Subject: Robot arm for our bench assembly cells

We build small assembly cells and sell them through dealers, who install and service them. We need a floor-mounted four-axis SCARA arm for picking, placing and pressing, 600 a year. It must carry 10 kg at 600 mm reach, with a 200 mm stroke, and press down with 200 N.

Outstretched and loaded, the tool should reach 6 m/s. The lift needs 900 mm/s, and the tool's roll 2,000°/s with a load of 0.05 kg m². Each axis, moved on its own, should be up to speed in 0.3 s. The arm must return to a point within ±0.03 mm. We need ±110° at the shoulder and ±130° at the elbow. The tool shaft's end must come down to within 25 mm of the mounting face. Nothing may stand more than 850 mm above that face. Two people lift the arm in, so 40 kg at most.

Our cell frame has four M10 threads on a 180 mm square, and two 6 mm dowels 180 mm apart, 66 mm ahead of the square's centre. Our grippers clamp on a 25 mm round shaft end, 30 mm long, with an 18 mm bore right through and a flat to align them. They also need a 15-pin D-sub, two 4 mm and two 6 mm air lines on the outer arm, with no loose lines. Our cabinet feeds 230 V drives for 1,950 W of motors, and gives 24 V.

The cells stand indoors; IP20 is enough. With the drives off the load must not sink, a fitter must be able to free the shaft by hand, and the arm must still know its position after a shutdown. If the control fails at full speed and load, both swings and the lift must be stopped mechanically before any cable is torn. Parts may be sacrificed if a dealer can renew them.

Dealers must be able to change any motor and restore the zero positions with hand tools. Protective earthing is to IEC 60204-1.

---

**Ten seconds of arc**

The hardest number is ±0.03 mm at 600 mm. That is 0.05 mrad, or about 10 seconds of arc at the shoulder. A planetary gearbox with one minute of backlash would give 600 × 0.00029 = 0.17 mm, so both swinging joints get strain wave reducers. Their crossed roller bearings carry the arms as well.

I split the reach into 270 mm and 330 mm. At 355°/s (6.2 rad/s) and 588°/s (10.3 rad/s) the tool does 0.6 × 6.2 + 0.33 × 10.3 = 7.1 m/s.

Stretched out and loaded, I estimate 7.2 kg m² about the shoulder; the payload alone is 10 × 0.6² = 3.6. Reaching speed in 0.3 s takes 7.2 × 6.2 / 0.3 = 149 N m. A size 25 reducer for 80 to 1 peaks at about 137 N m and fails. A size 32 gives 118 N m rated and 300 N m peak. With its flexspline held, the ratio is 81, so a 750 W servo of 2.4 N m gives 194 N m before losses, up to its rated 3,000 rpm. Full speed takes 4,790 rpm, under its limit of 6,000 but with less torque.

About the elbow I estimate 1.9 kg m², so that joint needs 1.9 × 10.3 / 0.3 = 65 N m. It must also hold the outer arm straight while the shoulder accelerates, about 72 N m. A size 25 for 50 to 1 peaks at 98 N m and covers either of these alone. With its flexspline held too, the ratio is 51, so 98 N m asks 1.9 N m of a 400 W servo rated at 1.27 N m, which is a short overload.

The elbow servo could sit in the base and drive through a belt. That would take 1.2 kg off the elbow, or 1.2 × 0.27² = 0.09 kg m² out of 7.2, and put a springy 270 mm belt into the joint. I leave the servo on the elbow axis.

**Thirteen lines past two joints**

Three motor cables, three encoder cables, a brake and lamp lead, an earth wire, the user cable and four air tubes pack to 22 mm. Sent through the joints, they would need the middle of each reducer, where the motor shaft sits (19 mm at the shoulder). Both motors would have to move aside and gain a belt. Instead one corrugated conduit, 42.5 mm across, arches from the base to a swivel fitting on the elbow axis, so it bends only with the shoulder. A clip grips the bundle at each end and the lines twist between them. I estimate the tightest bend at 122 mm radius with the shoulder at 132°.

**One shaft that lifts and rolls**

A separate screw beside a splined shaft would need a travelling yoke with its own bearing. I use one hollow 25 mm shaft cut as both ball screw and ball spline, with two rotary nuts. It has the 18 mm bore the grippers want.

The lead is 25 mm. Pressing or lifting with 400 N takes 400 × 0.025 / 2π = 1.6 N m at the nut, and 1.06 N m at a 400 W servo through a 24 to 36 tooth belt. Accelerating the load upward needs only about 155 N. At 1,110 mm/s the servo turns at 4,000 rpm.

Roll needs 0.05 × 42 / 0.3 = 7 N m at 2,410°/s, so a third 400 W servo gets a 10 to 1 reduction. In one stage, even 18 teeth of 3 mm pitch would need a 180-tooth pulley 172 mm across, in a nose 138 mm wide. Two stages fit: 28 to 90 teeth, then 18 to 56. They give 10 N m rated and 20 N m peak. The second belt has a 44.6 mm pitch radius at the nut, so the peak pulls 449 N on a belt good for 450 N. There is no reserve there, so the drive's current is limited to it; the 7 N m needed pulls only 157 N.

The load would screw the shaft down through either nut, so both motors need a brake. The lift brake holds 1 N m against 11.5 × 9.81 × 0.025 / 2π / 1.5 = 0.3 N m. The roll servo has its own. A button on the outer arm releases both.

**Stopping a runaway**

The loaded arm carries ½ × 7.2 × 6.2² = 138 J at the shoulder. No rubber pad that fits takes that, so the stop itself yields. A dog under the inner arm meets one of two 42CrMo4 pins in the base. Its pads touch at 132.4° and serve only for teaching speed; its steel lip lands at 133.5°. The pin's 16 mm neck stands free in a well and bends at roughly 28 kN. It should use up the energy by 136.5°, just short of the conduit's fitting.

The elbow has 98 J. A post under the outer arm, on a urethane bush, meets the inner arm's flank at 149.3°. The bush takes about 20 J, then a 14 mm neck bends. Both kinds of pin can be renewed. The blow far exceeds the reducers' peak torque, so they must be inspected afterwards.

A falling load brings 11.5 × 9.81 × 0.2 = 23 J. Collars on the shaft land on urethane rings 1 mm beyond each end of the stroke. Circlips sunk in the collars take the force, which I estimate at 9.5 kN; each bears 16 kN. The upper ring stands on a sleeve on the nut plate, so the cover carries none of it.

**What 600 a year allows**

Base, inner arm and outer frame are A356 sand castings: 600 a year is too few for die-casting tools, and milling such hollow shapes from solid wastes most of the block. Their bosses and ribs get 1.5° of draft, and faces are machined where something seats. The inner arm is a ribbed channel, open below, with walls of about 7 to 10 mm and an 8 mm roof. Weight stresses its waist to only about 5 MPa, so stiffness sets the section.

Cover, shroud and elbow cap are moulded in PC-ABS. Screw bosses in the cover's side walls would need lifters in the tool, so four small lugs with moulded-in inserts are bonded into pockets. Panels and brackets are laser-cut sheet. Adapters, pulleys, shafts, pins and collars are turned; the nut plate and bearing housing are milled. Servos, reducers, screw-spline, belts, bearings, brake and conduit are bought.

**Building it and keeping it running**

Each swinging joint is built as a unit: adapter, seal, reducer, motor. The shoulder unit drops into the base, the inner arm goes on top, then the frame with the elbow unit. The spline nut, countershaft and roll motor follow, then the lift motor. It stands slid forward on its slots, so the screw's pulley enters a slack belt. Two hollow dowels put the screw nut on the spline nut's axis before that belt is tensioned.

A lip seal runs on each wave generator's hub, and a plug opposite gives a key its way to the shaft's end screw. The motor then slides out and the reducer stays closed. The shoulder motor leaves through the floor opening, so the robot must come off its mount for that. The lift motor's pinion and brake enclose its belt, so that motor comes out only after the shaft and its nut plate. The lift belt and the second roll belt are endless and surround the shaft, so changing either means taking the shaft out.

For zeroing, a 4 mm gauge enters a slot in both links. One motor turn is 360 / 81 = 4.4° at the shoulder, so after a lost turn count the gauge only has to find the right turn and the encoder gives the rest. A new motor's encoder starts elsewhere, so there the gauge itself sets the zero, and taught points should be checked. The roll's zero is where the shaft's flat faces the mark on the shroud, the lift's where the shaft's end stands 208 mm above the mounting face. Lithium cells keep the turn count, and a second socket takes the new pack before the old one comes out.

**Against the brief**

- Reach 600 mm, stroke 200 mm: met.
- Payload 10 kg: met by the drives. The reducer bearings' tilting load, about 140 N m at the shoulder at rest and different at speed, is to be checked against the supplier's rating.
- Pressing with 200 N: met, 400 N rated.
- Speeds: lift and roll met, at 1,110 mm/s and 2,410°/s for 900 and 2,000. The swings reach 7.1 m/s, but with the load that holds only with the shaft raised and the load's centre within about 0.1 m of its end. The load then pulls outward with about 10 × 100 = 1,000 N. With the shaft right down this acts 0.3 m below the spline nut, and 300 N m is more than a nut of this size is rated for, about 230 N m. So the controller slows the swings there, to keep the load's moment on the nut under 230 N m. At the 6 m/s asked the pull is still 10 × (0.27 × 6.2² + 0.33 × 13.1²) = 670 N. With the shaft right down, 6 m/s is therefore not met once the load's centre is more than about 0.04 m below the shaft's end. That needs a larger spline nut, or the buyer's word that full speed is wanted only with the shaft raised, which is still to be asked.
- Up to speed in 0.3 s: met for lift and roll. To be tested for each swing, whose servo must give a short overload above its rated 3,000 rpm. The torques above leave out its own rotor and wave generator, which must be added first. Both swings together at full stretch would ask 65 + 72 = 137 N m of the elbow, which peaks at 98 N m, so the controller then gives them 0.45 s: 137 × 0.3 / 0.45 = 91 N m.
- ±0.03 mm: to be tested.
- Swings: met, ±132° and ±146° for ±110° and ±130°.
- Lowest shaft end: met, 10 mm above the mounting face, where 25 would do.
- Height: met, 744 mm with the shaft up, under the 850.
- Mass: met on estimate. Adding up the parts gives about 35 kg of the 40 allowed; to be weighed.
- Frame threads and dowels, gripper end: met, with 33 mm of shaft free.
- 230 V and 1,950 W: met, 750 + 3 × 400 W.
- D-sub and air lines: met, all inside the conduit. Its bending life is to be tested.
- IP20: to be tested.
- Load held, position kept: met. Freeing the shaft by hand: to be tested; the button needs the 24 V on, and the fitter must support the load. Should it slip, it could drop 200 mm onto a hand, so the lift and roll drives are set to short their motors' windings while off. With the button pressed 10 kg should then sink slowly, which is to be timed, but the shaft moves more stiffly by hand, and the push it takes to raise it loaded is to be measured.
- Mechanical stops: not met with both swings at full speed; otherwise to be tested. The shoulder has only a few millimetres to spare. The energies above are for one swing moving alone; with both at full speed the arm carries more, and I have not shown that the pins can take it. The payload alone then has ½ × 10 × 7.1² = 252 J, against 138 + 98 = 236 J for the two pins. These sums also leave out the rotors and wave generators, which turn 81 and 51 times as fast as the joints, and the push of a motor that still drives. The lift's 23 J is for a fall alone, not for a driven shaft and its spinning nut. Before release all these stops must be worked out anew for this and crash-tested, the pins with more room to yield, which may cost some of the 22° and 16° of swing beyond the brief. The program still has the stops described above.
- Motor change and zeroing with hand tools: met, with the drawbacks above for the shoulder and lift motors.
- Earthing: not met at the inner arm; elsewhere to be tested. The base, its rear panel, the conduit's plate and the outer frame have earth wires on bare metal. The inner arm has none and is earthed only through the reducers' bearings, whose grease can insulate. Before release it must have a wire of its own, whose path past a swinging joint is to be worked out and whose bond is to be measured through the full swing. The program doesn't have this wire yet.
- 600 a year: the processes suit it; not costed.

design.py (build123d, millimetres) builds the pieces and their assembly, and ends with product, the parts list, where each made piece names the folder of its shop programs. Its other words: bodies: what moves as one, the first standing still; joins: how the copies of a body hold; joints: a tree, each at 0 in the pose drawn; stops: copies that meet at the end of a range; couples: gears, screws, belts and cables; cables: drawn only; order: each copy with the way it comes from, and how far; show: about six seconds of the product at work; stands: false if it is held, hung or bolted down; mounted: what a wall, door or bench holds; bends: pressed aside as the other moves; yearly: how many are made in a year; spec: the ratings, loads, sizes and flows of such a product; drives: what moves each axis; tools: tool points with their payload; unit: two parts of one bought reducer or screw. Part 1 of 4:

FILE: design.py
"""Four-axis SCARA: 600 mm reach, 10 kg payload, 200 mm stroke."""

import functools
import math
from collections import namedtuple

from build123d import *


# ---- Axes
INNER_LENGTH, OUTER_LENGTH = 270, 330
INNER_Z, OUTER_Z = 227, 304  # undersides of the two arms above the floor
J1_RANGE, J2_RANGE, J4_RANGE = 132, 146, 360
STROKE, HEADROOM = 200, 2  # the shaft stands 2 below the top of its stroke

# ---- Shop standards
PITCH = {3: 0.5, 4: 0.7, 5: 0.8, 6: 1, 8: 1.25, 16: 1.5}  # M16 is a fine thread
TAP_DRILL = {3: 2.5, 4: 3.3, 5: 4.2, 6: 5, 8: 6.8, 16: 14.5}
CLEAR = {3: 3.4, 4: 4.5, 5: 5.5, 6: 6.6, 8: 9, 10: 11}
SIDE_TAP, M4_TAP, EARTH_TAP, ADAPTER_TAP, NUT_TAP, POST_TAP, NUT_POST_TAP, DOG_TAP = 6, 8, 10, 10.5, 11, 12, 15, 16  # depths of blind threads
CLINCH_HOLE, STANDOFF_HOLE, STANDOFF_L = 5.4, 4.2, 8
FIT, CASTING_FIT = 0.04, 0.1  # comes off every spigot and shaft that slips into a seat; more where the seat is milled in a casting
PILOT_FIT, PRESS_FIT = 0.02, 0.04  # off the pilots that centre a motor on its reducer; onto a pressed pin
LEAD_IN, NECK_ROOT = 0.5, 1.5  # chamfer on seats and spigots; radius where a stop's neck starts
DRILL_POINT = 140
SHEET, BEND_R, LID = 2, 2, 4  # steel sheet, its bend radius, aluminium lids
SAND_DRAFT, MOULD_DRAFT, CAST_FILLET = 1.5, 1, 3
PANEL_PLAY = 0.4  # on the hole for a threaded bush
BOARD_T = 1.6
ZERO_SLOT, ZERO_DEPTH = (14, 4, 2), 4  # a 4 mm gauge enters both slots of a joint only at its zero
TERMINAL_PALM, TERMINAL_BARREL, TERMINAL_REACH = (4.3, 8, 1.6), (2.6, 4.2, 7), 14  # M4 ring terminal for 2.5 mm2: bore, width and thickness or length
EARTH_LAND, LOCK_WASHER = 12, (4.6, 7.6, 0.9)  # the bare strip under a terminal; DIN 127 B, pressed flat

# ---- Servos, reducers and their adapters: catalogue sizes
Servo = namedtuple("Servo", "side length flange pilot pcd screw shaft key end_screw")
LARGE_SERVO = Servo(80, 110, 8, 70, 90, 6, 19, 6, 6)
SMALL_SERVO = Servo(60, 92, 7, 50, 70, 5, 14, 5, 5)
BRAKED_SERVO = SMALL_SERVO._replace(length=120)  # holds the roll axis, or the load would screw the shaft down through its braked nut
SERVO_SHAFT_L, SERVO_PILOT_H, KEY_L, KEY_AT, KEY_SUNK = 40, 3, 28, 24.5, 0.6
SOCKET_H, SOCKET_Y, PLUG = 7, 11, (12, 14, 18)
POWER_NOSE, ENCODER_NOSE, BRAKE_NOSE = (10, 10), (7, 12), (4, 15)  # each is too wide or too long for the other two sockets
Reducer = namedtuple("Reducer", "od ring_h spigot height teeth_d outer_pcd inner_pcd screw ratio")
SHOULDER_GEAR = Reducer(142, 28, 110, 42, 81, 132, 100, 5, 80)
ELBOW_GEAR = Reducer(110, 22, 85, 34, 63, 102, 77, 4, 50)
OUTER_SCREWS, INNER_SCREWS = 12, 16
MOTOR_BACK = 18  # from the reducer's brim back to the motor's face
DIAPHRAGM_ROOM = 2  # behind the flexspline, which warps inside its clamped ring
HUB_FLOOR, CORD = 3, 1.5  # wave generator's floor on the shaft's end; O-ring cord
SEAL_W, SEAL_SEAT, SEAL_LEDGE = 7, DIAPHRAGM_ROOM + 8, 6
TIE_SCREW, TIE_TAP = 3, 12  # two screws keep each reducer on its adapter until the unit is in
SERVICE_PLUG, SEALING_RING_T = 16, 1.5  # DIN 908, over each wave generator's end screw
Adapter = namedtuple("Adapter", "od flange rim spigot hub seal")
SHOULDER_ADAPTER = Adapter(157, 6, 3, 112, 35, 52)
ELBOW_ADAPTER = Adapter(115, 8, 4, 84, 25, 40)

# ---- Base
BASE_H, BASE_REAR, BASE_HALF, BASE_WALL, BASE_ROOF, REAR_WALL = 217, -172, 80, 9, 14, 12
BASE_ROWS = [(10, 9, 69), (65, 8, 70.5), (115, 6, 73), (165, 3, 77.5), (BASE_H, 0, 83)]  # z, centre and radius of the round front
CHEEK = [(BASE_REAR, 176), (-125, 166), (-71, 144), (5, 77), (48, 14)]  # the swept crease, x and z
FOOT_L, FOOT_W, FOOT_H, FOOT_R = 254, 204, 16, 14
FOOT_BLEND = [(15, 5), (17.5, 2), (20, 0.5), (24, -0.8)]  # height, and how far the column flares there
FOOT_X = BASE_REAR + FOOT_L / 2
FOOT_PITCH, FOOT_HOLES_X = 180, -32  # four M10 on 180 x 180
FOOT_SEAT_D, FOOT_SEAT_H, FOOT_SEAT_Y, FOOT_SEAT_Z = 63, 6, 79.5, FOOT_H - 1.5  # flat seats for ISO 7089 M10 washers
DOWEL_D, DOWEL_X, DOWEL_Y = 6, 34, 90
TOE_HOLE_D, TOE_HOLE_AT = 3, (75, -35)
TOE_RELIEF, TOE_RELIEF_X, TOE_RELIEF_H = (60, 156, 8), 75, 1.5  # the foot's front stands clear between its bolts
SIDE_HOLES = [(x, z) for x in (-138, -66) for z in (55, 109)]
FLOOR_H, FLOOR_OPENING, FLOOR_RECESS, FLOOR_SINK = 18, (180, 92, 30), (204, 116, 42), 5
REAR_Z, REAR_WINDOW, REAR_PANEL = 110, (114, 148, 10), (140, 178, 6)
CONDUIT_X, CONDUIT_WINDOW, CONDUIT_PLATE = -135, (52, 74, 10), (66, 102, 7)
BASE_LAMP_AT, BASE_LAMP_THREAD = (-18, -27), 8  # from the conduit
STOP_D, STOP_H, STOP_RADIUS, STOP_ANGLE = 20, 8, 104, 148  # the dog's pad meets them at 132.4 degrees and its steel lip at 133.5
# In a crash a stop's neck bends at 26 to 31 kN and takes the loaded arm's 138 J by 136.5 degrees, short of the fitting. Its seat bears 33 kN
STOP_NECK_D, STOP_WELL_D, STOP_WELL_H, STOP_COLLAR_T = 16, 28, 20, 2
STOP_SHANK_D, STOP_SHANK_L, STOP_PRESS_L, STOP_BOSS_D = 25, 50, 16, 42
DOG, DOG_X, DOG_PITCH = (30, 32, 8), 97, 15
DOG_WAIST, DOG_LIP, DOG_PAD = 24, 3, (22, 6)  # each pad stands 2 proud of the lip, and takes a touch at teaching speed
DOG_TONGUE, DOG_TONGUE_H, DOG_BOSS = (30, 14, 4), 8, (60, 34, 8)
BASE_ZERO_X, BASE_CLIP_Z, BASE_CLIP_SPACER = -88, 193, 12
EARTH_X, EARTH_Y, EARTH_Z, EARTH_PITCH = -144, 48, 126, 15  # four terminals on a ledge behind the rear window, one for each earth wire
EARTH_LEDGE_T, EARTH_LEDGE_STEP, EARTH_LAND_Z = 9, 2, (110, 174)
CONDUIT_EARTH_AT, CONDUIT_STUD_L = (-14, 30), 12  # a flush stud under the conduit plate
SERVICE_LOOP_AT, SERVICE_LOOP_R = (-108, 106), 34  # x and z
SHOULDER_Z = BASE_H + SHOULDER_ADAPTER.flange  # the reducer's brim

# ---- Rear panel, across and up from its middle
POWER_AT, SIGNAL_AT, REAR_DSUB_AT, EARTH_AT = (27, -45), (-23, -50), (-44, 2), (-16, 14)
REAR_UNIONS = {4: [(-14, -4), (6, -4)], 6: [(26, -4), (46, -4)]}
BATTERY_AT, BATTERY, BATTERY_EARS = (30, 40), (29, 52, 14.5), 40
BATTERY_PAD, BATTERY_SQUEEZE, BATTERY_STOP_L = (14, 40, 3), 1, 12  # the clip presses the pack into foam, and it stands on a post
BATTERY_BOARD_AT, BOARD, BOARD_HOLES = (-24, 50), (52, 40), (44, 32)
BATTERY_PLUGS = {"pack": (11, 12), "new pack": (-11, 12), "encoders": (0, -13)}
Connector = namedtuple("Connector", "thread nut pin circles")  # the circles of pins, and their counts
POWER_CONNECTOR, SIGNAL_CONNECTOR = Connector(40, 46, 2.4, [(25, 12), (11, 5)]), Connector(32, 36, 1.6, [(19, 16), (11, 10)])
UNION_THREAD = {4: 12, 6: 14}
DSUB_PITCH, DSUB_SHELL, DSUB_CUTOUT, JACK_L = 33.3, (27.5, 10.7, 2.5), (28.8, 11.4, 2), 6  # D-sub DA-15 to IEC 60807

# ---- Inner arm
INNER_H, INNER_CREASE, SHOULDER_R, WAIST, ELBOW_R = 71, 59, 81, (150, 62), 60
INNER_CHAMFER = (4, 9, 1)  # at the shoulder, the waist and the elbow
TIP_SLOPE = (10, 18)  # where the underside starts to rise past the elbow, and by how much
INNER_WALL, INNER_ROOF, RIB, BAYS = 7, 8, 6, (67, 225)
RING_ROOM, RING_ROOM_H = 148, 32  # room for the reducer's outer ring
SHOULDER_WEB, ELBOW_WEB, RELIEF = 15, 12, 4
SHOULDER_WELL, SHOULDER_CAP, SHOULDER_CAP_PCD = 114, 136, 125
ELBOW_WELL, ELBOW_CAP, ELBOW_CAP_PCD, ELBOW_CAP_H, ELBOW_CAP_PLAY = 86, 110, 96, 26, 1
ELBOW_CAP_ANGLES, ELBOW_CAP_NOTCH = (30, 150, 210, 330), (9, 3.5)  # each screw's well opens to the rim
MOUNT_HOLES, MOUNT_SPOT = [(140, 42), (140, -42)], 13
SHOULDER_ZERO_X, ELBOW_ZERO_X, FRAME_ZERO_X = -76, -72, -60  # each from its own axis

# ---- Outer arm: x from the elbow, heights from its underside
SEAM, NOSE_R, ELBOW_HALF, TAIL_X, TAIL_R = 64, 69, 73, 22, 92
BELLY_H, CHIN_H, CHIN_RAMP = 1, -7, (280, 325)
FRAME_KEEL = [(CHIN_H, 10, 11, 10), (SEAM, -13, -5, -13)]  # height, then how far side, nose and tail stand in
FRAME_ROOM = [(6, 12.5, 14, 13), (26, 6.8, 9, 7), (SEAM, 5.5, 5.5, 5.5)]
ELBOW_BRIM, TURRET_H, TURRET_R, TURRET_BORE = 23, 43, 65, 86
SHELF_Y, SHELF_END = 52, 43
ARM_EARTH_AT, ARM_EARTH_H, EARTH_BOSS_D, EARTH_BOSS_H = (-56, 0), 48, 11, 50
NOTCH_W, NOTCH_H, NOTCH_X, LUG_INSET, NOTCH_R = 13, 27, (8, 274), 8, 4.5
TAIL_PANEL, TAIL_PANEL_H, TAIL_PANEL_RISE = (128, 12), (22, 184), 1.5  # raised on frame and cover: its width and corner, its ends
SPLINE_SEAT_H, SPLINE_BOSS_D, IDLER_HOLE = 28, 80, 22
JACK_LUG_W, JACK_LUG_H = 12, 24  # a lug on that boss keeps the tension bolt's head out from under the spline pulley
BELT_ROOM_D, BELT_ROOM_H = 98, 39  # milled between the nut's posts, for the spline belt
IDLER_PAD_H, IDLER_PAD_W, IDLER_PAD_CAST, IDLER_SEAT = 10, 44, 12.5, (54, 116, 11)
LIFT_POST_H, ROLL_POST_H, MOTOR_POST_D, MOTOR_POST_X, MOTOR_POST_Y = 87, 45, 15, (-10, 20), 55
NUT_POST_H, NUT_POST_D, NUT_POST_R, NUT_POST_ANGLES = 95, 13, 56, (50, 115, 245, 310)
NUT_DOWEL_D, NUT_DOWEL_L = 8, 8  # two hollow dowels put the screw's nut on the spline nut's axis
BELLY_PLATE, BELLY_X, BELLY_SCREWS_AT = (134, 70, 8), 179, (-56, 8)
POST_X, POST_D, POST_L = 154, 32, 25  # it meets the inner arm at 149.3 degrees
# The post rides on a urethane bush, which takes 20 J in 3.5 mm. Then the pin's neck bends at 21 to 25 kN and takes the rest of 98 J. Its seat bears 28 kN
POST_BUSH, POST_BUSH_GRIP, POST_LIP, POST_TRAVEL = (13.5, 28, 19), 0.2, 1.5, 4  # the bush's free bore, diameter and length
POST_NECK_D, POST_SHANK_D, POST_SHANK_L, POST_BOSS_D, POST_BOSS_H, POST_RIB = 14, 25, 41, 40, 42, (12, 21)
SHROUD_H, SHROUD_R, SHROUD_TAIL, SHROUD_FLANGE, SHROUD_D, SHROUD_L = -8, 48, (-42, 28), 8, 75, 34
SHROUD_SCREWS = [(17, 39), (17, -39), (-62, 0)]
SHROUD_LIP, SHROUD_HOLE, SHROUD_RIB, SHROUD_MARK = 2, 51, (1.8, 5), (1.5, 1)  # the collar passes the lip; the shaft's flat faces the mark at J4's zero

# ---- Cover. Rows: x, crease height, step, then y and height of shoulder, ridge, deck edge and spine, and their blend
COVER_WALL = 3
COVER_ROWS = [
    (-75, 190, 7, 61, 242, 53, 251, 43, 249, 28, 249, 2),
    (-30, 187, 7, 61, 242, 53, 251, 43, 248, 28, 248, 2),
    (15, 184, 7, 61, 240, 53, 250, 43, 246, 28, 246, 2),
    (60, 180, 6, 61, 236, 53, 246, 43, 241, 28, 241, 2),
    (105, 176, 5, 61, 229, 53, 240, 43, 233, 28, 233, 2),
    (150, 168, 3.5, 61, 219, 53, 231, 43, 224, 28, 224, 2),
    (195, 153, 1.5, 61, 206, 53, 218, 43, 215, 28, 215, 3),
    (235, 132, 0.5, 61, 189, 52, 203, 41, 207, 26, 212, 4),
    (270, 111, 0.5, 62, 168, 50, 185, 38, 191, 22, 210, 5),
    (295, 99, 1, 62, 150, 49, 168, 36, 176, 21, 207, 6),
    (315, 93, 1.5, 62, 137, 49, 155, 33, 165, 21, 199, 7),
    (OUTER_LENGTH, 91, 1.5, 62, 133, 48, 151, 32, 161, 21, 194, 7),
]
CREASE_RISE = 12
TAIL_PROFILE = [(0, SEAM), (2.2, 188), (10, 202), (14, 260)]  # how far the tail stands in at each height
NECK_R, NECK_H, NECK_HOLE, NECK_PLAY = 32.6, 200, 52, 0.6
NECK_FLARE = (175, 152, 31)  # where it starts and ends, and its radius
WINDOW, WINDOW_X = (227, 68, 8), 78.5
DECK_SCREWS, DECK_BOSS_D, DECK_BOSS_H = [(13, 42), (209, 27)], 10, 11
LUG, LUG_GAP, LUG_SUNK = (20, 14), 0.1, 0.7  # length and height; each is bonded into a pocket in the wall
INSERT_D, INSERT_L = 5, 8  # the knurled insert is moulded in

# ---- User panel and its brackets
PANEL_H, PANEL_SLOPE, PANEL_X, PANEL_HALF, PANEL_NOSE_HALF = 238, 12, (-39, 47, 196, 216), 48, 34
PANEL_LOW = PANEL_H - (PANEL_X[2] - PANEL_X[1]) * math.tan(math.radians(PANEL_SLOPE))
LAMP_AT, BUTTON_AT, BUTTON_THREAD, USER_DSUB_AT = (22, -16), (22, 16), 19, (128, 0)  # down the slope, across
USER_UNIONS = {6: [(70, -15), (70, 15)], 4: [(100, -15), (100, 15)]}
BRACKET_Y, BRACKET_W, BRACKET_TAB, BRACKET_FOOT_Y, BRACKET_HEAD_Y = 50, 72, 22, 61, 41
BRAKE_BOARD_H = 165
P_CLIP_D, P_CLIP_EAR, P_CLIP_W, P_CLIP_R, P_CLIP_LEGS = 22, 19, 12, 13.3, 1.8  # the harness's strain reliefs
ARM_CLIP_H, ARM_CLIP_SPACER = 210, 35
BRAKE_PLUGS = {"controller": (0, 13), "lamp": (-13, -13), "button": (-2, -13), "coils": (11, -13)}

# ---- Conduit, size 42.5
CONDUIT_D, CONDUIT_ROOT, CONDUIT_WALL, CONDUIT_RIB = 42.5, 38, 0.8, 7
CONDUIT_ARCH = [(-134, 400), (-127, 490), (-89, 592), (19, 678), (94, 690), (160, 676)]
CROWN = 45  # each way from the shoulder axis, where the conduit bends with J1
FITTING_D, FITTING_H, FITTING_THREAD, CONDUIT_GRIP, HARNESS_BORE = 48, 45, 40, 21, 35
FITTING_HEXAGON, FLUTES, FLUTE = (46, 7), 12, (5, 0.9)  # spanner flats at the foot; the grip round both fittings' nuts
SWIVEL_D, SWIVEL_H, SWIVEL_FLANGE, SWIVEL_SCREWS, SWIVEL_HOLE = 62, 26, (64, 62, 5), (54, 52), 42
BEND_ANGLE, BEND_RADIUS, BEND_START, BEND_SOCKET = 45, 35, 31, 48

# ---- Screw-spline, 25 x 25
SHAFT_D, SHAFT_BORE, SHAFT_L, SHAFT_Z, LEAD, TOOL_END = 25, 18, 534, 208, 25, 33
NUT_D, NUT_BODY, NUT_FLANGE, NUT_FLANGE_T, NUT_PCD, NUT_FACE, NUT_FACE_PCD = 44, 56, 72, 7, 64, 17, 37
SCREW_NUT_L, SPLINE_NUT_L, NUT_PLATE_T = 55, 67, 12
Collar = namedtuple("Collar", "d height screw screw_r screw_h seat ring_h")  # ring_h: the face that bears on its circlip
LOWER_COLLAR, UPPER_COLLAR = Collar(49, 20, 5, 17, 14.5, 6, 2), Collar(60, 21, 6, 20, 10.5, 8, 17)
SHAFT_RING_GROOVE, SHAFT_RING_LUG, SHAFT_RING_ROOM = 23.9, 4.4, 36  # DIN 471, 25 mm, sunk in each collar: it bears 16 kN, and a falling load brings 9.5
COLLAR_SLIT, COLLAR_GROOVE = 1.5, (7.5, 1.5, 1)
BUFFER_D, BUFFER_BORE, BUFFER_L, BUFFER_H = 63, 30, 17, 201  # either ring takes 22 J in about 7 mm; the upper one stands at this height
SLEEVE_FLANGE, SLEEVE_FLANGE_T, SLEEVE_PCD, SLEEVE_FOOT, SLEEVE_D, SLEEVE_WALL = 79, 5, 72, (63, 30), 50, 4  # it carries the upper buffer
SLEEVE_SPIGOT, SLEEVE_HOLE, SLEEVE_ROOF = (31, 4), 27, 7

# ---- Belt drives
Tooth = namedtuple("Tooth", "pitch cord back depth root tip height nose heel")  # the pulley's groove with its two radii, then the belt's tooth with its two
HTD3 = Tooth(3, 0.38, 0.8, 1.3, 1, 0.25, 1.17, 0.87, 0.3)  # its groove is R1 for the cutter
HTD5, GROOVE_FLARE = Tooth(5, 0.57, 1.2, 2.2, 1.6, 0.45, 2.06, 1.49, 0.43), 6
Stage = namedtuple("Stage", "tooth small large length width height")
LIFT_STAGE = Stage(HTD5, 24, 36, 470, 10, 77)
ROLL_STAGE = Stage(HTD3, 28, 90, 447, 15, 31.5)
SPLINE_STAGE = Stage(HTD5, 18, 56, 400, 25, 55)
PULLEY_FLANGE, PULLEY_WEB, PULLEY_WELL, PULLEY_HOLE, PULLEY_LEAD_IN = 1.2, 7, 47, 26, 1
HUB_L, HUB_WALL, HUB_SLIT, HUB_SCREW_OUT, HUB_SEAT = 10, 8, 1, 3.2, 5  # the pinions' clamping hubs
MOTOR_PLATE, MOTOR_PLATE_T, SLOT_TRAVEL, HOUSING_TRAVEL = (64, 124, 4), 5, 8, 4  # half of the slot slackens the lift belt enough to pass the pulley's tips
TAB_X, TAB_W, TAB_DROP, TAB_BOLT_DROP = -35, 14, 28, 19
BEARING_BORE, BEARING_RACE, BEARING_D, BEARING_W, BEARING_H, BEARING_LEDGE = 12, 17.1, 28, 8, 12, 4
BEARING_SEAT_D = BEARING_D - 0.02  # N7
HOUSING_D, HOUSING_H, HOUSING_PLATE, HOUSING_PLATE_T, HOUSING_PITCH = 36, 21.5, (38, 113, 6), 11, (20, 100)
HOUSING_NOSE, HOUSING_NOSE_W, HOUSING_TAP = 46, 14, 16  # it holds the spline belt's tension bolt
CIRCLIP_T, CIRCLIP_GROOVE, CIRCLIP_SLOT = 1.2, 29.4, 1.3  # DIN 472, 28 mm
IDLER_FLANGE, IDLER_PILOT, IDLER_END, IDLER_PCD, IDLER_WEB, IDLER_CUP = 36, 16, 12, 26, 4, 70
IDLER_TOP, IDLER_KEY, IDLER_KEY_L, IDLER_TAP = 80, 4, 20, 11
BRAKE_D, BRAKE_L, BRAKE_FLANGE, BRAKE_PCD, BRAKE_DROP, BRAKE_BORE = 56, 15, 3.5, 64, 27, 34
BRAKE_HUB, BRAKE_HUB_L, BRAKE_DISC, BRAKE_DISC_DROP = 21, 8, (48, 3), 4

UP = (Align.CENTER, Align.CENTER, Align.MIN)
DOWN = (Align.CENTER, Align.CENTER, Align.MAX)
FLIP = Rot(180, 0, 0)


# ======== Patterns and common features
def tan(angle):
    return math.tan(math.radians(angle))


def polar(r, angle):
    return r * math.cos(math.radians(angle)), r * math.sin(math.radians(angle))


def circle_of(pcd, count, start=0, x=0):
    return shifted([polar(pcd / 2, start + 360 * k / count) for k in range(count)], x)


def corners_of(length, width, x=0, y=0):
    return [(x + i * length / 2, y + j * width / 2) for i, j in ((-1, -1), (1, -1), (1, 1), (-1, 1))]


def both_sides(points):
    return [(x, side * y) for x, y in points for side in (1, -1)]


def shifted(points, dx, dy=0):
    return [(x + dx, y + dy) for x, y in points]


def at(points, z, turn=Location()):
    return [Pos(x, y, z) * turn for x, y in points]


def turned(*profile):
    """A solid of revolution about z from (radius, z) corners."""
    with BuildPart() as solid:
        with BuildSketch(Plane.XZ):
            Polygon(*profile, align=None)
        revolve(axis=Axis.Z)
    return solid.part


def cut(tool, places):
    with Locations(*places):
        add(tool, mode=Mode.SUBTRACT)


def hole(d, depth):
    return turned((0, 0), (d / 2, 0), (d / 2, -depth), (0, -depth))


def seat(d, depth):
    """A bore with a lead-in at its mouth."""
    return turned((0, 0), (d / 2 + LEAD_IN, 0), (d / 2, -LEAD_IN), (d / 2, -depth), (0, -depth))


def drilled_depth(size, depth):
    return depth + 3 * PITCH[size]


def tapped(size, depth):
    """A blind thread, with the core hole beyond it."""
    r, floor = TAP_DRILL[size] / 2, -drilled_depth(size, depth)
    return turned((0, 0), (size / 2, 0), (size / 2, -depth), (r, -depth), (r, floor), (0, floor - r / tan(DRILL_POINT / 2)))


def sink_d(size):
    return 2.24 * size


def countersunk(size, depth):
    r, rim = CLEAR[size] / 2, sink_d(size) / 2
    return turned((0, 0), (rim, 0), (r, r - rim), (r, -depth), (0, -depth))


def cast_post(d, top, bottom):
    return turned((0, bottom), (d / 2 + (top - bottom) * tan(SAND_DRAFT), bottom), (d / 2, top), (0, top))


def cast_pocket(d, height):
    """Open below, with a round corner."""
    with BuildPart() as pocket:
        add(cast_post(d, height, -4))
        fillet(pocket.edges().sort_by(Axis.Z)[-1], CAST_FILLET)
    return pocket.part


def drafted(outline, bottom, height, angle):
    """An outline drawn up from the height bottom, narrowing by the angle."""
    return extrude(Plane.XY.offset(bottom) * outline, amount=height, taper=angle, mode=Mode.PRIVATE)


def rounded(size, x=0, y=0, grow=0):
    with BuildSketch() as outline:
        with Locations((x, y)):
            RectangleRounded(size[0] + 2 * grow, size[1] + 2 * grow, size[2] + grow)
    return outline.sketch


def wall_boss(width, top):
    """A boss whose round end stands on the origin and whose tail runs along +x into the wall."""
    with BuildSketch() as outline:
        with Locations((12, 0)):
            SlotCenterToCenter(24, width + 2 * top * tan(SAND_DRAFT))
    return drafted(outline.sketch, 0, top, SAND_DRAFT)


def outward(y):
    return Rot(0, 0, math.copysign(90, y))


def neck_roots(part, d, *heights):
    return [edge for edge in part.edges().filter_by(GeomType.CIRCLE) if abs(edge.radius - d / 2) < 0.01 and any(abs(edge.center().Z - z) < 0.01 for z in heights)]


def zero_slot(x):
    with BuildSketch() as slot:
        with Locations((x, 0)):
            SlotOverall(*ZERO_SLOT[:2])
    return slot.sketch


def pitch_radius(tooth, teeth):
    return teeth * tooth.pitch / math.tau


def span(stage):
    """The centre distance at which the belt is taut."""
    r1, r2 = pitch_radius(stage.tooth, stage.small), pitch_radius(stage.tooth, stage.large)
    distance = stage.length / 2
    for _ in range(20):
        lean = math.asin((r2 - r1) / distance)
        distance = (stage.length - r1 * (math.pi - 2 * lean) - r2 * (math.pi + 2 * lean)) / (2 * math.cos(lean))
    return distance


def half_width(x):
    return ELBOW_HALF + (NOSE_R - ELBOW_HALF) * x / OUTER_LENGTH


def motor_holes(servo):
    return circle_of(servo.pcd, 4, 45)


def outer_holes(gear):
    return circle_of(gear.outer_pcd, OUTER_SCREWS, 180 / OUTER_SCREWS)


def tie_holes(gear):
    return circle_of(gear.outer_pcd, 2)


def inner_holes(gear, x=0):
    return circle_of(gear.inner_pcd, INNER_SCREWS, 180 / INNER_SCREWS, x)


# ---- Places that follow from the sizes
FOOT_HOLES = corners_of(FOOT_PITCH, FOOT_PITCH, FOOT_HOLES_X)
FOOT_SEATS = [(x, math.copysign(FOOT_SEAT_Y + FOOT_SEAT_D / 2, y)) for x, y in FOOT_HOLES]
SIDE_PLACES = [Location(Plane((x, side * BASE_HALF, z), x_dir=(1, 0, 0), z_dir=(0, side, 0))) for x, z in SIDE_HOLES for side in (1, -1)]
DOWELS = both_sides([(DOWEL_X, DOWEL_Y)])
FLOOR_SCREWS = both_sides([(FOOT_X + x, FLOOR_OPENING[1] / 2 + 6) for x in (-60, 0, 60)])
REAR_SCREWS = [(side * (REAR_PANEL[0] / 2 - 6), z) for side in (1, -1) for z in (-82, 0, 82)]
CONDUIT_SCREWS = corners_of(CONDUIT_PLATE[0] - 24, CONDUIT_PLATE[1] - 14)
STOPS = both_sides([polar(STOP_RADIUS, STOP_ANGLE)])
STOP_DEPTH = STOP_WELL_H + STOP_SHANK_L
BASE_EARTHS = [(EARTH_X, EARTH_Y, EARTH_Z + k * EARTH_PITCH) for k in range(4)]
DOG_SCREWS = [(side * DOG_PITCH / 2, 0) for side in (1, -1)]
SHOULDER_SEAT_H = SHOULDER_Z + SHOULDER_GEAR.height - INNER_Z
ELBOW_SEAT_H = OUTER_Z + ELBOW_BRIM - ELBOW_GEAR.height - INNER_Z
SHOULDER_CAP_SCREWS = circle_of(SHOULDER_CAP_PCD, 6, 30)
ELBOW_CAP_SCREWS = [polar(ELBOW_CAP_PCD / 2, angle) for angle in ELBOW_CAP_ANGLES]
ELBOW_POCKET_H = ELBOW_BRIM + ELBOW_ADAPTER.flange
LIFT_X = OUTER_LENGTH - span(LIFT_STAGE)
IDLER_X = OUTER_LENGTH - span(SPLINE_STAGE)
ROLL_X = IDLER_X - span(ROLL_STAGE)
HOUSING_SCREWS, SLEEVE_SCREWS = corners_of(*HOUSING_PITCH), circle_of(SLEEVE_PCD, 3)
MOTOR_POSTS = both_sides([(x, MOTOR_POST_Y) for x in MOTOR_POST_X])
NUT_POSTS = [polar(NUT_POST_R, angle) for angle in NUT_POST_ANGLES]
NUT_DOWELS = NUT_POSTS[::2]
NUT_HOLES, NUT_FACE_HOLES = circle_of(NUT_PCD, 6, 30), circle_of(NUT_FACE_PCD, 6, 30)
COVER_SCREWS = both_sides([(x, half_width(x) - LUG_INSET) for x in NOTCH_X])
BRACKET_TABS = [side * (BRACKET_W - BRACKET_TAB) / 2 for side in (-1, 1)]
BRACKET_FEET = both_sides([(NOTCH_X[0] + x, BRACKET_FOOT_Y) for x in BRACKET_TABS])
BRACKET_HEADS = both_sides([(NOTCH_X[0] + x, BRACKET_HEAD_Y) for x in BRACKET_TABS])
BELLY_SCREWS = both_sides([(x, BELLY_PLATE[1] / 2 - 8) for x in BELLY_SCREWS_AT])
BRAKE_HOLES, IDLER_HOLES = both_sides([polar(BRAKE_PCD / 2, 60), polar(BRAKE_PCD / 2, 120)]), circle_of(IDLER_PCD, 4, 45)
DSUB_HOLES = both_sides([(0, DSUB_PITCH / 2)])
BATTERY_SCREWS = [(side * BATTERY_EARS / 2, 0) for side in (1, -1)]
BATTERY_STOP_AT = BATTERY_AT[0], BATTERY_AT[1] - (BATTERY[1] + STANDOFF_HOLE) / 2
BASE_CLIP_AT = P_CLIP_EAR, BASE_CLIP_Z - REAR_Z
IDLER_PULLEY_H = ROLL_STAGE.height + ROLL_STAGE.width / 2 + 1  # its top face
SLOPE = Location((PANEL_X[1], 0, PANEL_H), (0, PANEL_SLOPE, 0))  # the sloping face of the user panel


# ======== Base
def base_plan(z, centre, radius, inset=0, rear=BASE_REAR):
    """Square behind, round in front."""
    half, r = BASE_HALF + 0.5 - inset, radius - inset
    heading = math.atan2(half, rear + 4 - centre) - math.acos(r / math.hypot(centre - rear - 4, half))
    x, y = centre + r * math.cos(heading), r * math.sin(heading)
    with BuildSketch(Plane.XY.offset(z)) as plan:
        with BuildLine():
            Polyline((x, y), (rear + 4, half), (rear, half - 3), (rear, 3 - half), (rear + 4, -half), (x, -y))
            ThreePointArc((x, -y), (centre + r, 0), (x, y))
        make_face()
    return plan.sketch


def cheek_outline(y, spread):
    with BuildSketch(Plane.XZ.offset(-y)) as outline:
        with BuildLine():
            crease = Spline(*[(x + spread * k / 8 + 6 * (k == 0), z + spread * (4 - k) / 4) for k, (x, z) in enumerate(CHEEK)])
            Polyline(crease @ 1, ((crease @ 1).X, 8), (BASE_REAR + 6, 8), crease @ 0)
        make_face()
    return outline.sketch


@functools.cache
def base_skin():
    crown = FOOT_H + FOOT_W / 2 * tan(MOULD_DRAFT)  # the foot's top falls to each side
    with BuildPart() as base:
        loft([base_plan(*row) for row in BASE_ROWS])
        loft([cheek_outline(y, spread) for y, spread in ((-BASE_HALF, 0), (-48, 22), (48, 22), (BASE_HALF, 0))], ruled=True)
        with BuildPart():  # the foot, blended into the column
            with BuildSketch(Plane.YZ.offset(BASE_REAR)):
                Polygon((-FOOT_W / 2, 0), (FOOT_W / 2, 0), (FOOT_W / 2, FOOT_H), (0, crown), (-FOOT_W / 2, FOOT_H), align=None)
            extrude(amount=FOOT_L)
            extrude(rounded((FOOT_L, FOOT_W, FOOT_R), FOOT_X), amount=crown, mode=Mode.INTERSECT)
        loft([foot_blend(*row) for row in FOOT_BLEND])
    return base.part


def foot_blend(z, out):
    nose, radius = BASE_ROWS[0][1:]
    half, x = BASE_HALF + out, CHEEK[-1][0] - 0.55 * (z - CHEEK[-1][1]) + out
    joint = polar(radius + out, 48)
    with BuildSketch(Plane.XY.offset(z)) as plan:
        with BuildLine():
            Polyline((nose + joint[0], joint[1]), (x, half), (BASE_REAR, half), (BASE_REAR, -half), (x, -half), (nose + joint[0], -joint[1]))
            ThreePointArc((nose + joint[0], -joint[1]), (nose + radius + min(out, out / 2), 0), (nose + joint[0], joint[1]))
        make_face()
    return plan.sketch


@functools.cache
def base_room():
    """The cored hollow, open below and behind."""
    rows = [(FLOOR_H, *BASE_ROWS[0][1:]), *BASE_ROWS[1:-1], (BASE_H - BASE_ROOF, 1, 82)]
    with BuildPart() as room:
        loft([base_plan(*row, inset=BASE_WALL, rear=BASE_REAR + REAR_WALL) for row in rows])
        extrude(Plane.XY.offset(-30) * rounded(FLOOR_OPENING, FOOT_X), amount=FLOOR_H + 35)
        extrude(Plane.YZ.offset(BASE_REAR - 30) * rounded(REAR_WINDOW, y=REAR_Z), amount=REAR_WALL + 35)
        cut(wall_boss(STOP_BOSS_D, STOP_DEPTH), [Pos(x, y, BASE_H) * outward(y) * FLIP for x, y in STOPS])
        with BuildSketch(Plane.XZ.offset(EARTH_LAND / 2 - 1 - EARTH_Y)):  # the ledge for the earth terminals
            with Locations((EARTH_X - EARTH_LEDGE_STEP, EARTH_Z - EARTH_PITCH / 2)):
                RectangleRounded(EARTH_LEDGE_T + EARTH_LEDGE_STEP, BASE_H - EARTH_Z, CAST_FILLET, align=(Align.MIN, Align.MIN))
        extrude(amount=EARTH_Y - BASE_HALF, taper=-SAND_DRAFT, mode=Mode.SUBTRACT)
    return room.part


def make_base():
    rear = Location(Plane((BASE_REAR, 0, REAR_Z), x_dir=(0, 1, 0), z_dir=(-1, 0, 0)))
    with BuildPart() as base:
        add(base_skin())
        add(base_room(), mode=Mode.SUBTRACT)
        cut(seat(SHOULDER_ADAPTER.spigot, BASE_ROOF + 1), [Pos(0, 0, BASE_H)])
        cut(hole(SHOULDER_GEAR.screw, BASE_ROOF + 1), at(outer_holes(SHOULDER_GEAR), BASE_H))
        cut(hole(STOP_WELL_D, STOP_WELL_H), at(STOPS, BASE_H))
        cut(seat(STOP_SHANK_D, STOP_SHANK_L + 1), at(STOPS, BASE_H - STOP_WELL_H))
        extrude(Plane.XY.offset(BASE_H) * zero_slot(BASE_ZERO_X), amount=-ZERO_DEPTH, mode=Mode.SUBTRACT)
        extrude(Plane.XY.offset(BASE_H) * rounded(CONDUIT_WINDOW, CONDUIT_X), amount=-BASE_ROOF - 1, mode=Mode.SUBTRACT)
        extrude(Plane.XY.offset(BASE_H) * rounded(CONDUIT_PLATE, CONDUIT_X), amount=-LID, mode=Mode.SUBTRACT)
        cut(hole(4, BASE_ROOF + 1), at(shifted(CONDUIT_SCREWS, CONDUIT_X), BASE_H))
        extrude(rounded(FLOOR_RECESS, FOOT_X), amount=FLOOR_SINK, mode=Mode.SUBTRACT)
        extrude(rounded(TOE_RELIEF, TOE_RELIEF_X), amount=TOE_RELIEF_H, mode=Mode.SUBTRACT)
        cut(tapped(4, M4_TAP), at(FLOOR_SCREWS, FLOOR_SINK, FLIP))
        cut(tapped(4, M4_TAP), [rear * place for place in at(REAR_SCREWS, 0)])
        cut(countersunk(5, REAR_WALL + 1), [Pos(BASE_REAR, BASE_CLIP_AT[0], BASE_CLIP_Z) * Rot(0, -90, 0)])
        with BuildSketch(Plane.YZ.offset(EARTH_X)):
            with Locations((EARTH_Y, sum(EARTH_LAND_Z) / 2)):
                SlotCenterToCenter(EARTH_LAND_Z[1] - EARTH_LAND_Z[0], EARTH_LAND, rotation=90)
        extrude(amount=-2 * EARTH_LEDGE_STEP, mode=Mode.SUBTRACT)
        cut(hole(4, EARTH_LEDGE_T + 1), [Pos(*point) * Rot(0, -90, 0) for point in BASE_EARTHS])
        cut(hole(CLEAR[10], FOOT_H + 6), at(FOOT_HOLES, 0, FLIP))
        cut(hole(DOWEL_D, FOOT_H + 3), at(DOWELS, 0, FLIP))
        cut(hole(TOE_HOLE_D, FOOT_H + 5), at([TOE_HOLE_AT], 0, FLIP))
        cut(hole(FOOT_SEAT_D, FOOT_SEAT_H), at(FOOT_SEATS, FOOT_SEAT_Z, FLIP))
        cut(tapped(4, SIDE_TAP), SIDE_PLACES)
    return base.part


def make_floor_plate():
    with BuildPart() as plate:
        extrude(rounded(FLOOR_RECESS, grow=-0.5), amount=SHEET)
        cut(hole(CLEAR[4], SHEET), at(shifted(FLOOR_SCREWS, -FOOT_X), SHEET))
    return plate.part


def dsub_cutout(x, y):
    with BuildSketch() as cutout:
        with Locations((x, y)):
            RectangleRounded(*DSUB_CUTOUT, rotation=90)
            SlotCenterToCenter(DSUB_PITCH, CLEAR[3], rotation=90)  # the jack screws' holes run into it
    return cutout.sketch


REAR_STANDOFFS, CLIP_STANDOFFS = corners_of(*BOARD_HOLES, *BATTERY_BOARD_AT), shifted(BATTERY_SCREWS, *BATTERY_AT)


def make_connector_panel():
    """Its inner face lies on z = 0 and looks up."""
    with BuildPart() as panel:
        extrude(rounded(REAR_PANEL), amount=-SHEET)
        extrude(dsub_cutout(*REAR_DSUB_AT), amount=-SHEET, mode=Mode.SUBTRACT)
        cut(hole(CLEAR[4], SHEET), at(REAR_SCREWS + [EARTH_AT], 0))
        for size, point in ((POWER_CONNECTOR, POWER_AT), (SIGNAL_CONNECTOR, SIGNAL_AT)):
            cut(hole(size.thread + PANEL_PLAY, SHEET), at([point], 0))
        cut(hole(STANDOFF_HOLE, SHEET), at(REAR_STANDOFFS + CLIP_STANDOFFS + [BATTERY_STOP_AT], 0))
        for tube, points in REAR_UNIONS.items():
            cut(hole(UNION_THREAD[tube] + PANEL_PLAY, SHEET), at(points, 0))
    return panel.part


def make_conduit_plate():
    with BuildPart() as plate:
        extrude(rounded(CONDUIT_PLATE, grow=-0.4), amount=LID)
        cut(hole(FITTING_THREAD + PANEL_PLAY, LID), [Pos(0, 0, LID)])
        cut(hole(BASE_LAMP_THREAD + PANEL_PLAY, LID), at([BASE_LAMP_AT], LID))
        cut(countersunk(4, LID), at(CONDUIT_SCREWS, LID))
        cut(hole(4, LID), at([CONDUIT_EARTH_AT], LID))
    return plate.part


STOP_SLIP_R, STOP_PRESS_R, STOP_COLLAR_R = (STOP_SHANK_D - FIT) / 2, (STOP_SHANK_D + PRESS_FIT) / 2, STOP_WELL_D / 2 - 0.25
STOP_NECK_Z = STOP_COLLAR_T - STOP_WELL_H
STOP_SHANK = [(STOP_SLIP_R - LEAD_IN, -STOP_DEPTH), (STOP_SLIP_R, LEAD_IN - STOP_DEPTH), (STOP_SLIP_R, -STOP_WELL_H - STOP_PRESS_L - 1),
              (STOP_PRESS_R, -STOP_WELL_H - STOP_PRESS_L), (STOP_PRESS_R, -STOP_WELL_H), (STOP_COLLAR_R, -STOP_WELL_H)]
STOP_HEAD = [(STOP_D / 2, STOP_H - LEAD_IN), (STOP_D / 2 - LEAD_IN, STOP_H)]

@functools.cache
def make_shoulder_stop():
    """A headed pin whose neck stands free in a well. Once bent, it is driven out from below and renewed."""
    with BuildPart() as stop:
        add(turned((0, -STOP_DEPTH), *STOP_SHANK, (STOP_COLLAR_R, STOP_NECK_Z), (STOP_NECK_D / 2, STOP_NECK_Z), (STOP_NECK_D / 2, 0), (STOP_D / 2, 0), *STOP_HEAD, (0, STOP_H)))
        fillet(neck_roots(stop, STOP_NECK_D, STOP_NECK_Z, 0), NECK_ROOT)
    return stop.part


def make_stop_dog():
    """Its lip meets the stop before a pad is crushed, and its tongue, let into the arm, takes the blow."""
    with BuildPart() as dog:
        extrude(rounded((DOG[0], DOG_WAIST, DOG_TONGUE[2])), amount=DOG[2] - DOG_LIP)
        extrude(Plane.XY.offset(DOG[2]) * rounded((*DOG[:2], DOG_TONGUE[2])), amount=-DOG_LIP)
        extrude(rounded(DOG_TONGUE, grow=-CASTING_FIT / 2), amount=LEAD_IN - DOG_TONGUE_H)
        cut(countersunk(6, DOG[2] + DOG_TONGUE_H), at(DOG_SCREWS, DOG[2]))
    return dog.part


@functools.cache
def make_dog_pad():
    with BuildPart() as pad:
        with Locations((0, DOG_WAIST / 2, LEAD_IN)):
            Box(*DOG_PAD, DOG[2] - DOG_LIP - LEAD_IN, align=(Align.CENTER, Align.MIN, Align.MIN))
    return pad.part


# ======== Shoulder and elbow units. The reducer's brim lies on z = 0, the motor below it
def adapter_outside(size, gear):
    """The adapter's outer profile, from the motor's face to the reducer's."""
    spigot, r = (size.spigot - CASTING_FIT) / 2, (size.od - CASTING_FIT) / 2
    return [(spigot - LEAD_IN, -MOTOR_BACK), (spigot, LEAD_IN - MOTOR_BACK), (spigot, -size.flange), (r - LEAD_IN, -size.flange),
            (r, LEAD_IN - size.flange), (r, size.rim - LEAD_IN), (r - LEAD_IN, size.rim)]


def adapter(size, gear, servo):
    with BuildPart() as part:
        add(turned((0, -MOTOR_BACK), *adapter_outside(size, gear), (0, size.rim)))
        cut(seat(gear.od, size.rim), [Pos(0, 0, size.rim)])
        cut(hole(gear.spigot, DIAPHRAGM_ROOM), [Pos()])
        cut(seat(size.seal, SEAL_SEAT - DIAPHRAGM_ROOM), [Pos(0, 0, -DIAPHRAGM_ROOM)])
        cut(hole(size.seal - SEAL_LEDGE, MOTOR_BACK), [Pos()])
        cut(seat(servo.pilot, SERVO_PILOT_H + 1), [Pos(0, 0, -MOTOR_BACK) * FLIP])
        cut(hole(CLEAR[gear.screw], size.flange), at(outer_holes(gear), 0))
        cut(countersunk(TIE_SCREW, size.flange), at(tie_holes(gear), -size.flange, FLIP))
        cut(tapped(servo.screw, ADAPTER_TAP), at(motor_holes(servo), -MOTOR_BACK, FLIP))
    return part.part


def make_shoulder_adapter():
    return adapter(SHOULDER_ADAPTER, SHOULDER_GEAR, LARGE_SERVO)


def make_elbow_adapter():
    return adapter(ELBOW_ADAPTER, ELBOW_GEAR, SMALL_SERVO)


def sockets(servo):
    """Where each plug goes in, by its nose."""
    x = servo.side / 2 + SOCKET_H
    places = {POWER_NOSE: Pos(x, -SOCKET_Y, -26), ENCODER_NOSE: Pos(x, SOCKET_Y, 14 - servo.length)}
    return places | ({BRAKE_NOSE: Pos(x, SOCKET_Y, -66)} if servo == BRAKED_SERVO else {})


def plug_nose(size, grow=0):
    a, b, corner = size[0] / 2 + grow, size[1] / 2 + grow, 0.3 * size[0]
    with BuildPart() as nose:  # one cut corner keys it
        with BuildSketch(Plane.YZ):
            Polygon((-a, -b), (a, -b), (a, b - corner), (a - corner, b), (-a, b), align=None)
        extrude(amount=-5)
    return nose.part


def rotor_body(servo, gap):
    r, core, back = (servo.shaft - PILOT_FIT) / 2 + gap / 10, 0.3 * servo.side + gap, 26 - servo.length
    return turned((0, back - 16 - gap), (core, back - 16 - gap), (core, back - 14 + gap), (r, back - 14 + gap), (r, back + 8 - gap), (core, back + 8 - gap), (core, gap - 18),
                  (r, gap - 18), (r, SERVO_SHAFT_L - 1), (r - 1, SERVO_SHAFT_L), (0, SERVO_SHAFT_L))


@functools.cache
def make_servo_case(servo):
    notch = servo.pcd / math.sqrt(8) - servo.screw - 0.3
    with BuildPart() as case:
        Box(servo.side, servo.side, servo.length, align=DOWN)
        Cylinder(0.67 * servo.side, servo.length, align=DOWN, mode=Mode.INTERSECT)
        chamfer(case.edges().group_by(Axis.Z)[0], 2)
        for x, y in corners_of(2 * notch + 30, 2 * notch + 30):  # flutes for the screws
            extrude(Plane.XY.offset(-servo.flange) * rounded((30, 30, 4), x, y), amount=-servo.length, mode=Mode.SUBTRACT)
        Cylinder((servo.pilot - PILOT_FIT) / 2, SERVO_PILOT_H, align=UP)
        cut(hole(CLEAR[servo.screw], servo.flange), at(motor_holes(servo), 0))
        for nose, place in sockets(servo).items():
            with Locations(place):
                Box(SOCKET_H + 1, 15, PLUG[2], align=(Align.MAX, Align.CENTER, Align.CENTER))
            cut(plug_nose(nose), [place])
        add(rotor_body(servo, 0.5), mode=Mode.SUBTRACT)
    return case.part


def key_outline(width, r, z, length=KEY_L):
    """A key's outline on a shaft of radius r, at the floor of its seat."""
    with BuildSketch(Plane.YZ.offset(r - KEY_SUNK * width)) as outline:
        with Locations((0, z)):
            SlotOverall(length, width, rotation=90)
    return outline.sketch


@functools.cache
def make_servo_rotor(servo):
    with BuildPart() as rotor:
        add(rotor_body(servo, 0))
        extrude(key_outline(servo.key, servo.shaft / 2, KEY_AT), amount=servo.key, mode=Mode.SUBTRACT)
        cut(hole(servo.end_screw, 12), [Pos(0, 0, SERVO_SHAFT_L)])
    return rotor.part


@functools.cache
def make_key(width, shaft, length=KEY_L):
    with BuildPart() as key:
        extrude(key_outline(width, shaft / 2, 0, length), amount=width)
    return key.part


def keyed_bore(d, key, bottom, top):
    with BuildPart() as bore:
        with BuildSketch(Plane.XY.offset(bottom)):
            Circle(d / 2)
            Rectangle(d / 2 + (1 - KEY_SUNK) * key + 0.2, key + FIT, align=(Align.MIN, Align.CENTER))
        extrude(amount=top - bottom)
    return bore.part


@functools.cache
def make_servo_plug(nose):
    with BuildPart() as plug:
        Box(*PLUG, align=(Align.MIN, Align.CENTER, Align.CENTER))
        fillet(plug.edges().filter_by(Axis.Z).group_by(Axis.X)[-1], 3)
        add(plug_nose(nose, 0.02))
    return plug.part


def ring_groove(bore):
    return turned((bore / 2 - 0.25, 0), (bore / 2 + CORD + 0.25, 0), (bore / 2 + CORD + 0.25, -0.8 * CORD), (bore / 2 - 0.25, -0.8 * CORD))


def brim_ring(gear):
    return gear.spigot + 4


def spline_ring(gear):
    return gear.teeth_d + 4


def make_flexspline(gear):
    """The hat-shaped flexspline on the outer ring of the crossed roller bearing."""
    r, race, tube, mid = (gear.od - PILOT_FIT) / 2, gear.spigot / 2 + 0.05, gear.teeth_d / 2, gear.ring_h / 2 + 2
    with BuildPart() as ring:
        add(turned((tube - 0.8, 0), (r, 0), (r, gear.ring_h), (race, gear.ring_h), (race, mid + 4), (race + 4, mid), (race, mid - 4), (race, 3),
                   (tube, 3), (tube, gear.height - 1), (tube - 0.8, gear.height - 1)))
        cut(hole(CLEAR[gear.screw], gear.ring_h), at(outer_holes(gear), gear.ring_h))
        cut(hole(TIE_SCREW, TIE_TAP), at(tie_holes(gear), 0, FLIP))
        cut(ring_groove(brim_ring(gear)), [FLIP])
    return ring.part


def make_circular_spline(gear):
    r, teeth, mid = (gear.spigot - FIT) / 2, gear.teeth_d / 2 + 0.05, gear.ring_h / 2 + 2
    with BuildPart() as ring:
        add(turned((teeth + 2, 4), (r, 4), (r, mid - 4), (r + 4, mid), (r, mid + 4), (r, gear.height - LEAD_IN), (r - LEAD_IN, gear.height),
                   (teeth, gear.height), (teeth, gear.height - 13), (teeth + 2, gear.height - 13)))
        cut(hole(gear.screw, 13), at(inner_holes(gear), gear.height))
        cut(ring_groove(spline_ring(gear)), [Pos(0, 0, gear.height)])
    return ring.part


def make_wave_generator(gear, servo, size):
    """The lip seal runs on its hub, so the motor slides out and leaves the reducer shut."""
    r, hub, tip, top = gear.teeth_d / 2 - 0.85, size.hub / 2, SERVO_SHAFT_L - MOTOR_BACK, gear.height - 2
    well, end = 1.5 * servo.end_screw + 1, -SEAL_SEAT - 1
    with BuildPart() as cam:
        add(turned((0, end), (hub - 1, end), (hub, end + 2), (hub, top - 11), (r, top - 11), (r, top), (well, top), (well, tip + HUB_FLOOR), (0, tip + HUB_FLOOR)))
        add(keyed_bore(servo.shaft, servo.key, end, tip), mode=Mode.SUBTRACT)
        cut(hole(CLEAR[servo.end_screw], HUB_FLOOR), [Pos(0, 0, tip + HUB_FLOOR)])
    return cam.part


def make_lip_seal(shaft, od):
    r, rim = shaft / 2 - 0.1, od / 2
    return turned((r + 1.5, 0), (rim, 0), (rim, SEAL_W), (rim - 1.5, SEAL_W), (rim - 1.5, 2), (r + 2.5, 2), (r + 2.5, 6.5), (r + 1.5, 6.5), (r, 5), (r + 1.4, 2))


def make_o_ring(bore):
    with BuildPart() as ring:
        Torus((bore + CORD) / 2, CORD / 2)
    return ring.part


# ======== Inner arm
def inner_plan(h, shoulder, waist, elbow):
    """The arm's outline, standing in by so much at the shoulder, the waist and the elbow."""
    r1, r2, leave = SHOULDER_R - shoulder, ELBOW_R - elbow, 76
    start, end = polar(r1, leave), (INNER_LENGTH, r2)
    with BuildSketch(Plane.XY.offset(h)) as plan:
        with BuildLine():
            Spline(start, (WAIST[0], WAIST[1] - waist), end, tangents=(polar(1, leave - 90), (1, 0)))
            mirror(about=Plane.XZ)
            ThreePointArc(start, (-r1, 0), (start[0], -start[1]))
            ThreePointArc(end, (INNER_LENGTH + r2, 0), (INNER_LENGTH, -r2))
        make_face()
    return plan.sketch


def inner_outside(stock=0):
    """The arm as cast, with this much stock above and below."""
    lean, rise = (INNER_CREASE + stock) * tan(1.1), TIP_SLOPE[1] / (ELBOW_R - TIP_SLOPE[0])
    rows = [(-stock, lean, lean, lean), (INNER_CREASE, 0, 0, 0), (INNER_H, *INNER_CHAMFER)] + [(INNER_H + stock, *[inset + 0.3 for inset in INNER_CHAMFER])] * bool(stock)
    with BuildPart() as arm:
        loft([inner_plan(*row) for row in rows], ruled=True)
        with BuildSketch(Plane.XZ):  # the underside rises toward the tip
            Polygon(*shifted([(-20, -20 * rise), (60, -20 * rise), (60, 60 * rise)], INNER_LENGTH + TIP_SLOPE[0]), align=None)
        extrude(amount=SHOULDER_R, both=True, mode=Mode.SUBTRACT)
    return arm.part


def inner_bays():
    """Two ribbed bays and the room for the reducer's outer ring, all open below."""
    ceiling, wall = INNER_H - INNER_ROOF, INNER_WALL + 1
    with BuildPart() as bays:
        loft([inner_plan(h, *(wall + inset,) * 3) for h, inset in ((-4, 0), (ceiling - 8, 1.8), (ceiling, 8))], ruled=True)
        add(drafted(rounded((BAYS[1] - BAYS[0], 200, 1), sum(BAYS) / 2), -4, INNER_H, SAND_DRAFT), mode=Mode.INTERSECT)
        for x, d in ((0, 2 * SHOULDER_R + 2), (INNER_LENGTH, 2 * ELBOW_R)):
            cut(cast_post(d, 4, -INNER_H), [Pos(x, 0, 0) * FLIP])
        for rib in (rounded((RIB + 3, 200, 1), WAIST[0]), rounded(DOG_BOSS, DOG_X - 7)):
            cut(drafted(rib, -ceiling - 1, ceiling + 5, SAND_DRAFT), [FLIP])
    return [bays.part, cast_pocket(RING_ROOM, RING_ROOM_H)]


def make_inner_arm():
    gear, elbow = SHOULDER_GEAR, ELBOW_GEAR
    with BuildPart() as arm:
        add(inner_outside())
        add(inner_bays(), mode=Mode.SUBTRACT)
        cut(seat(gear.spigot, SHOULDER_SEAT_H - RING_ROOM_H), [Pos(0, 0, RING_ROOM_H) * FLIP])
        cut(hole(gear.teeth_d - 1, RELIEF), [Pos(0, 0, SHOULDER_SEAT_H) * FLIP])
        cut(hole(SHOULDER_WELL, INNER_H - SHOULDER_SEAT_H - SHOULDER_WEB), [Pos(0, 0, INNER_H)])
        cut(hole(SHOULDER_CAP, LID), [Pos(0, 0, INNER_H)])
        cut(hole(CLEAR[gear.screw], SHOULDER_WEB), at(inner_holes(gear), SHOULDER_SEAT_H + SHOULDER_WEB))
        cut(tapped(4, M4_TAP), at(SHOULDER_CAP_SCREWS, INNER_H - LID))
        cut(hole(SERVICE_PLUG, SHOULDER_WEB), [Pos(0, 0, SHOULDER_SEAT_H + SHOULDER_WEB)])
        extrude(rounded(DOG_TONGUE, DOG_X), amount=DOG_TONGUE_H, mode=Mode.SUBTRACT)
        cut(tapped(6, DOG_TAP), at(shifted(DOG_SCREWS, DOG_X), DOG_TONGUE_H, FLIP))
        extrude(zero_slot(SHOULDER_ZERO_X), amount=ZERO_DEPTH, mode=Mode.SUBTRACT)
        extrude(Plane.XY.offset(INNER_H) * zero_slot(INNER_LENGTH + ELBOW_ZERO_X), amount=-ZERO_DEPTH, mode=Mode.SUBTRACT)
        cut(hole(MOUNT_SPOT, 1), at(MOUNT_HOLES, INNER_H))
        cut(hole(6, INNER_ROOF + 2), at(MOUNT_HOLES, INNER_H))
        cut(seat(elbow.spigot, INNER_H - ELBOW_SEAT_H), [Pos(INNER_LENGTH, 0, INNER_H)])
        cut(hole(elbow.teeth_d - 1, RELIEF), [Pos(INNER_LENGTH, 0, ELBOW_SEAT_H)])
        cut(hole(ELBOW_CAP + ELBOW_CAP_PLAY, ELBOW_CAP_H), [Pos(INNER_LENGTH, 0, 0) * FLIP])
        cut(hole(ELBOW_WELL, ELBOW_SEAT_H - ELBOW_WEB), [Pos(INNER_LENGTH, 0, 0) * FLIP])
        cut(hole(CLEAR[elbow.screw], ELBOW_WEB), at(inner_holes(elbow, INNER_LENGTH), ELBOW_SEAT_H))
        cut(hole(SERVICE_PLUG, ELBOW_WEB), [Pos(INNER_LENGTH, 0, ELBOW_SEAT_H)])
        cut(tapped(4, M4_TAP), at(shifted(ELBOW_CAP_SCREWS, INNER_LENGTH), ELBOW_CAP_H, FLIP))
    return arm.part


def make_shoulder_cap():
    with BuildPart() as cap:
        Cylinder(SHOULDER_CAP / 2 - 0.4, LID, align=UP)
        cut(countersunk(4, LID), at(SHOULDER_CAP_SCREWS, LID))
    return cap.part


ELBOW_CAP_WELLS = [Rot(0, 0, angle) * Pos(ELBOW_CAP_PCD / 2, 0) for angle in ELBOW_CAP_ANGLES]


def elbow_cap_outside():
    """A cup, open upward, with a well for each screw."""
    r, lean, floor = ELBOW_CAP / 2, ELBOW_CAP_H * tan(MOULD_DRAFT), ELBOW_CAP_H - COVER_WALL
    with BuildPart() as cap:
        add(turned((0, 0), (r - lean - 1.5, 0), (r - lean, 1.5), (r, ELBOW_CAP_H), (0, ELBOW_CAP_H)))
        cut(turned((0, 0), (4.3, 0), (4, floor), (CLEAR[4] / 2 + 0.05, floor), (CLEAR[4] / 2, ELBOW_CAP_H), (0, ELBOW_CAP_H)), at(ELBOW_CAP_SCREWS, 0))
        width, depth = ELBOW_CAP_NOTCH
        cut(drafted(rounded((2 * width, width, width / 2 - 0.05), width / 2), 0, depth, MOULD_DRAFT), ELBOW_CAP_WELLS)
    return cap.part


def elbow_cap_inside():
    r, depth = ELBOW_CAP / 2 - COVER_WALL, ELBOW_CAP_H - COVER_WALL
    with BuildPart() as room:
        add(turned((0, COVER_WALL), (r - depth * tan(MOULD_DRAFT), COVER_WALL), (r, ELBOW_CAP_H), (0, ELBOW_CAP_H)))
        with Locations(*ELBOW_CAP_WELLS):
            add(drafted(rounded((24, 13.6, 6.7), 5.2), 0, ELBOW_CAP_H, MOULD_DRAFT), mode=Mode.SUBTRACT)
    return room.part


def make_elbow_cap():
    with BuildPart() as cap:
        add(elbow_cap_outside())
        add(elbow_cap_inside(), mode=Mode.SUBTRACT)
    return cap.part


# ======== Outer arm
def arm_plan(h, side, nose, tail):
    """The outer arm's outline, standing in by so much at the side, the nose and the tail."""
    r, reach, corner = NOSE_R - nose, TAIL_R - tail, TAIL_X - 56
    half = half_width(corner) - side
    x = TAIL_X - math.sqrt(reach**2 - half**2)
    with BuildSketch(Plane.XY.offset(h)) as plan:
        with BuildLine():
            Line((x, -half), (OUTER_LENGTH, -r))
            ThreePointArc((OUTER_LENGTH, -r), (OUTER_LENGTH + r, 0), (OUTER_LENGTH, r))
            Line((OUTER_LENGTH, r), (x, half))
            ThreePointArc((x, half), (TAIL_X - reach, 0), (x, -half))
        make_face()
    return plan.sketch
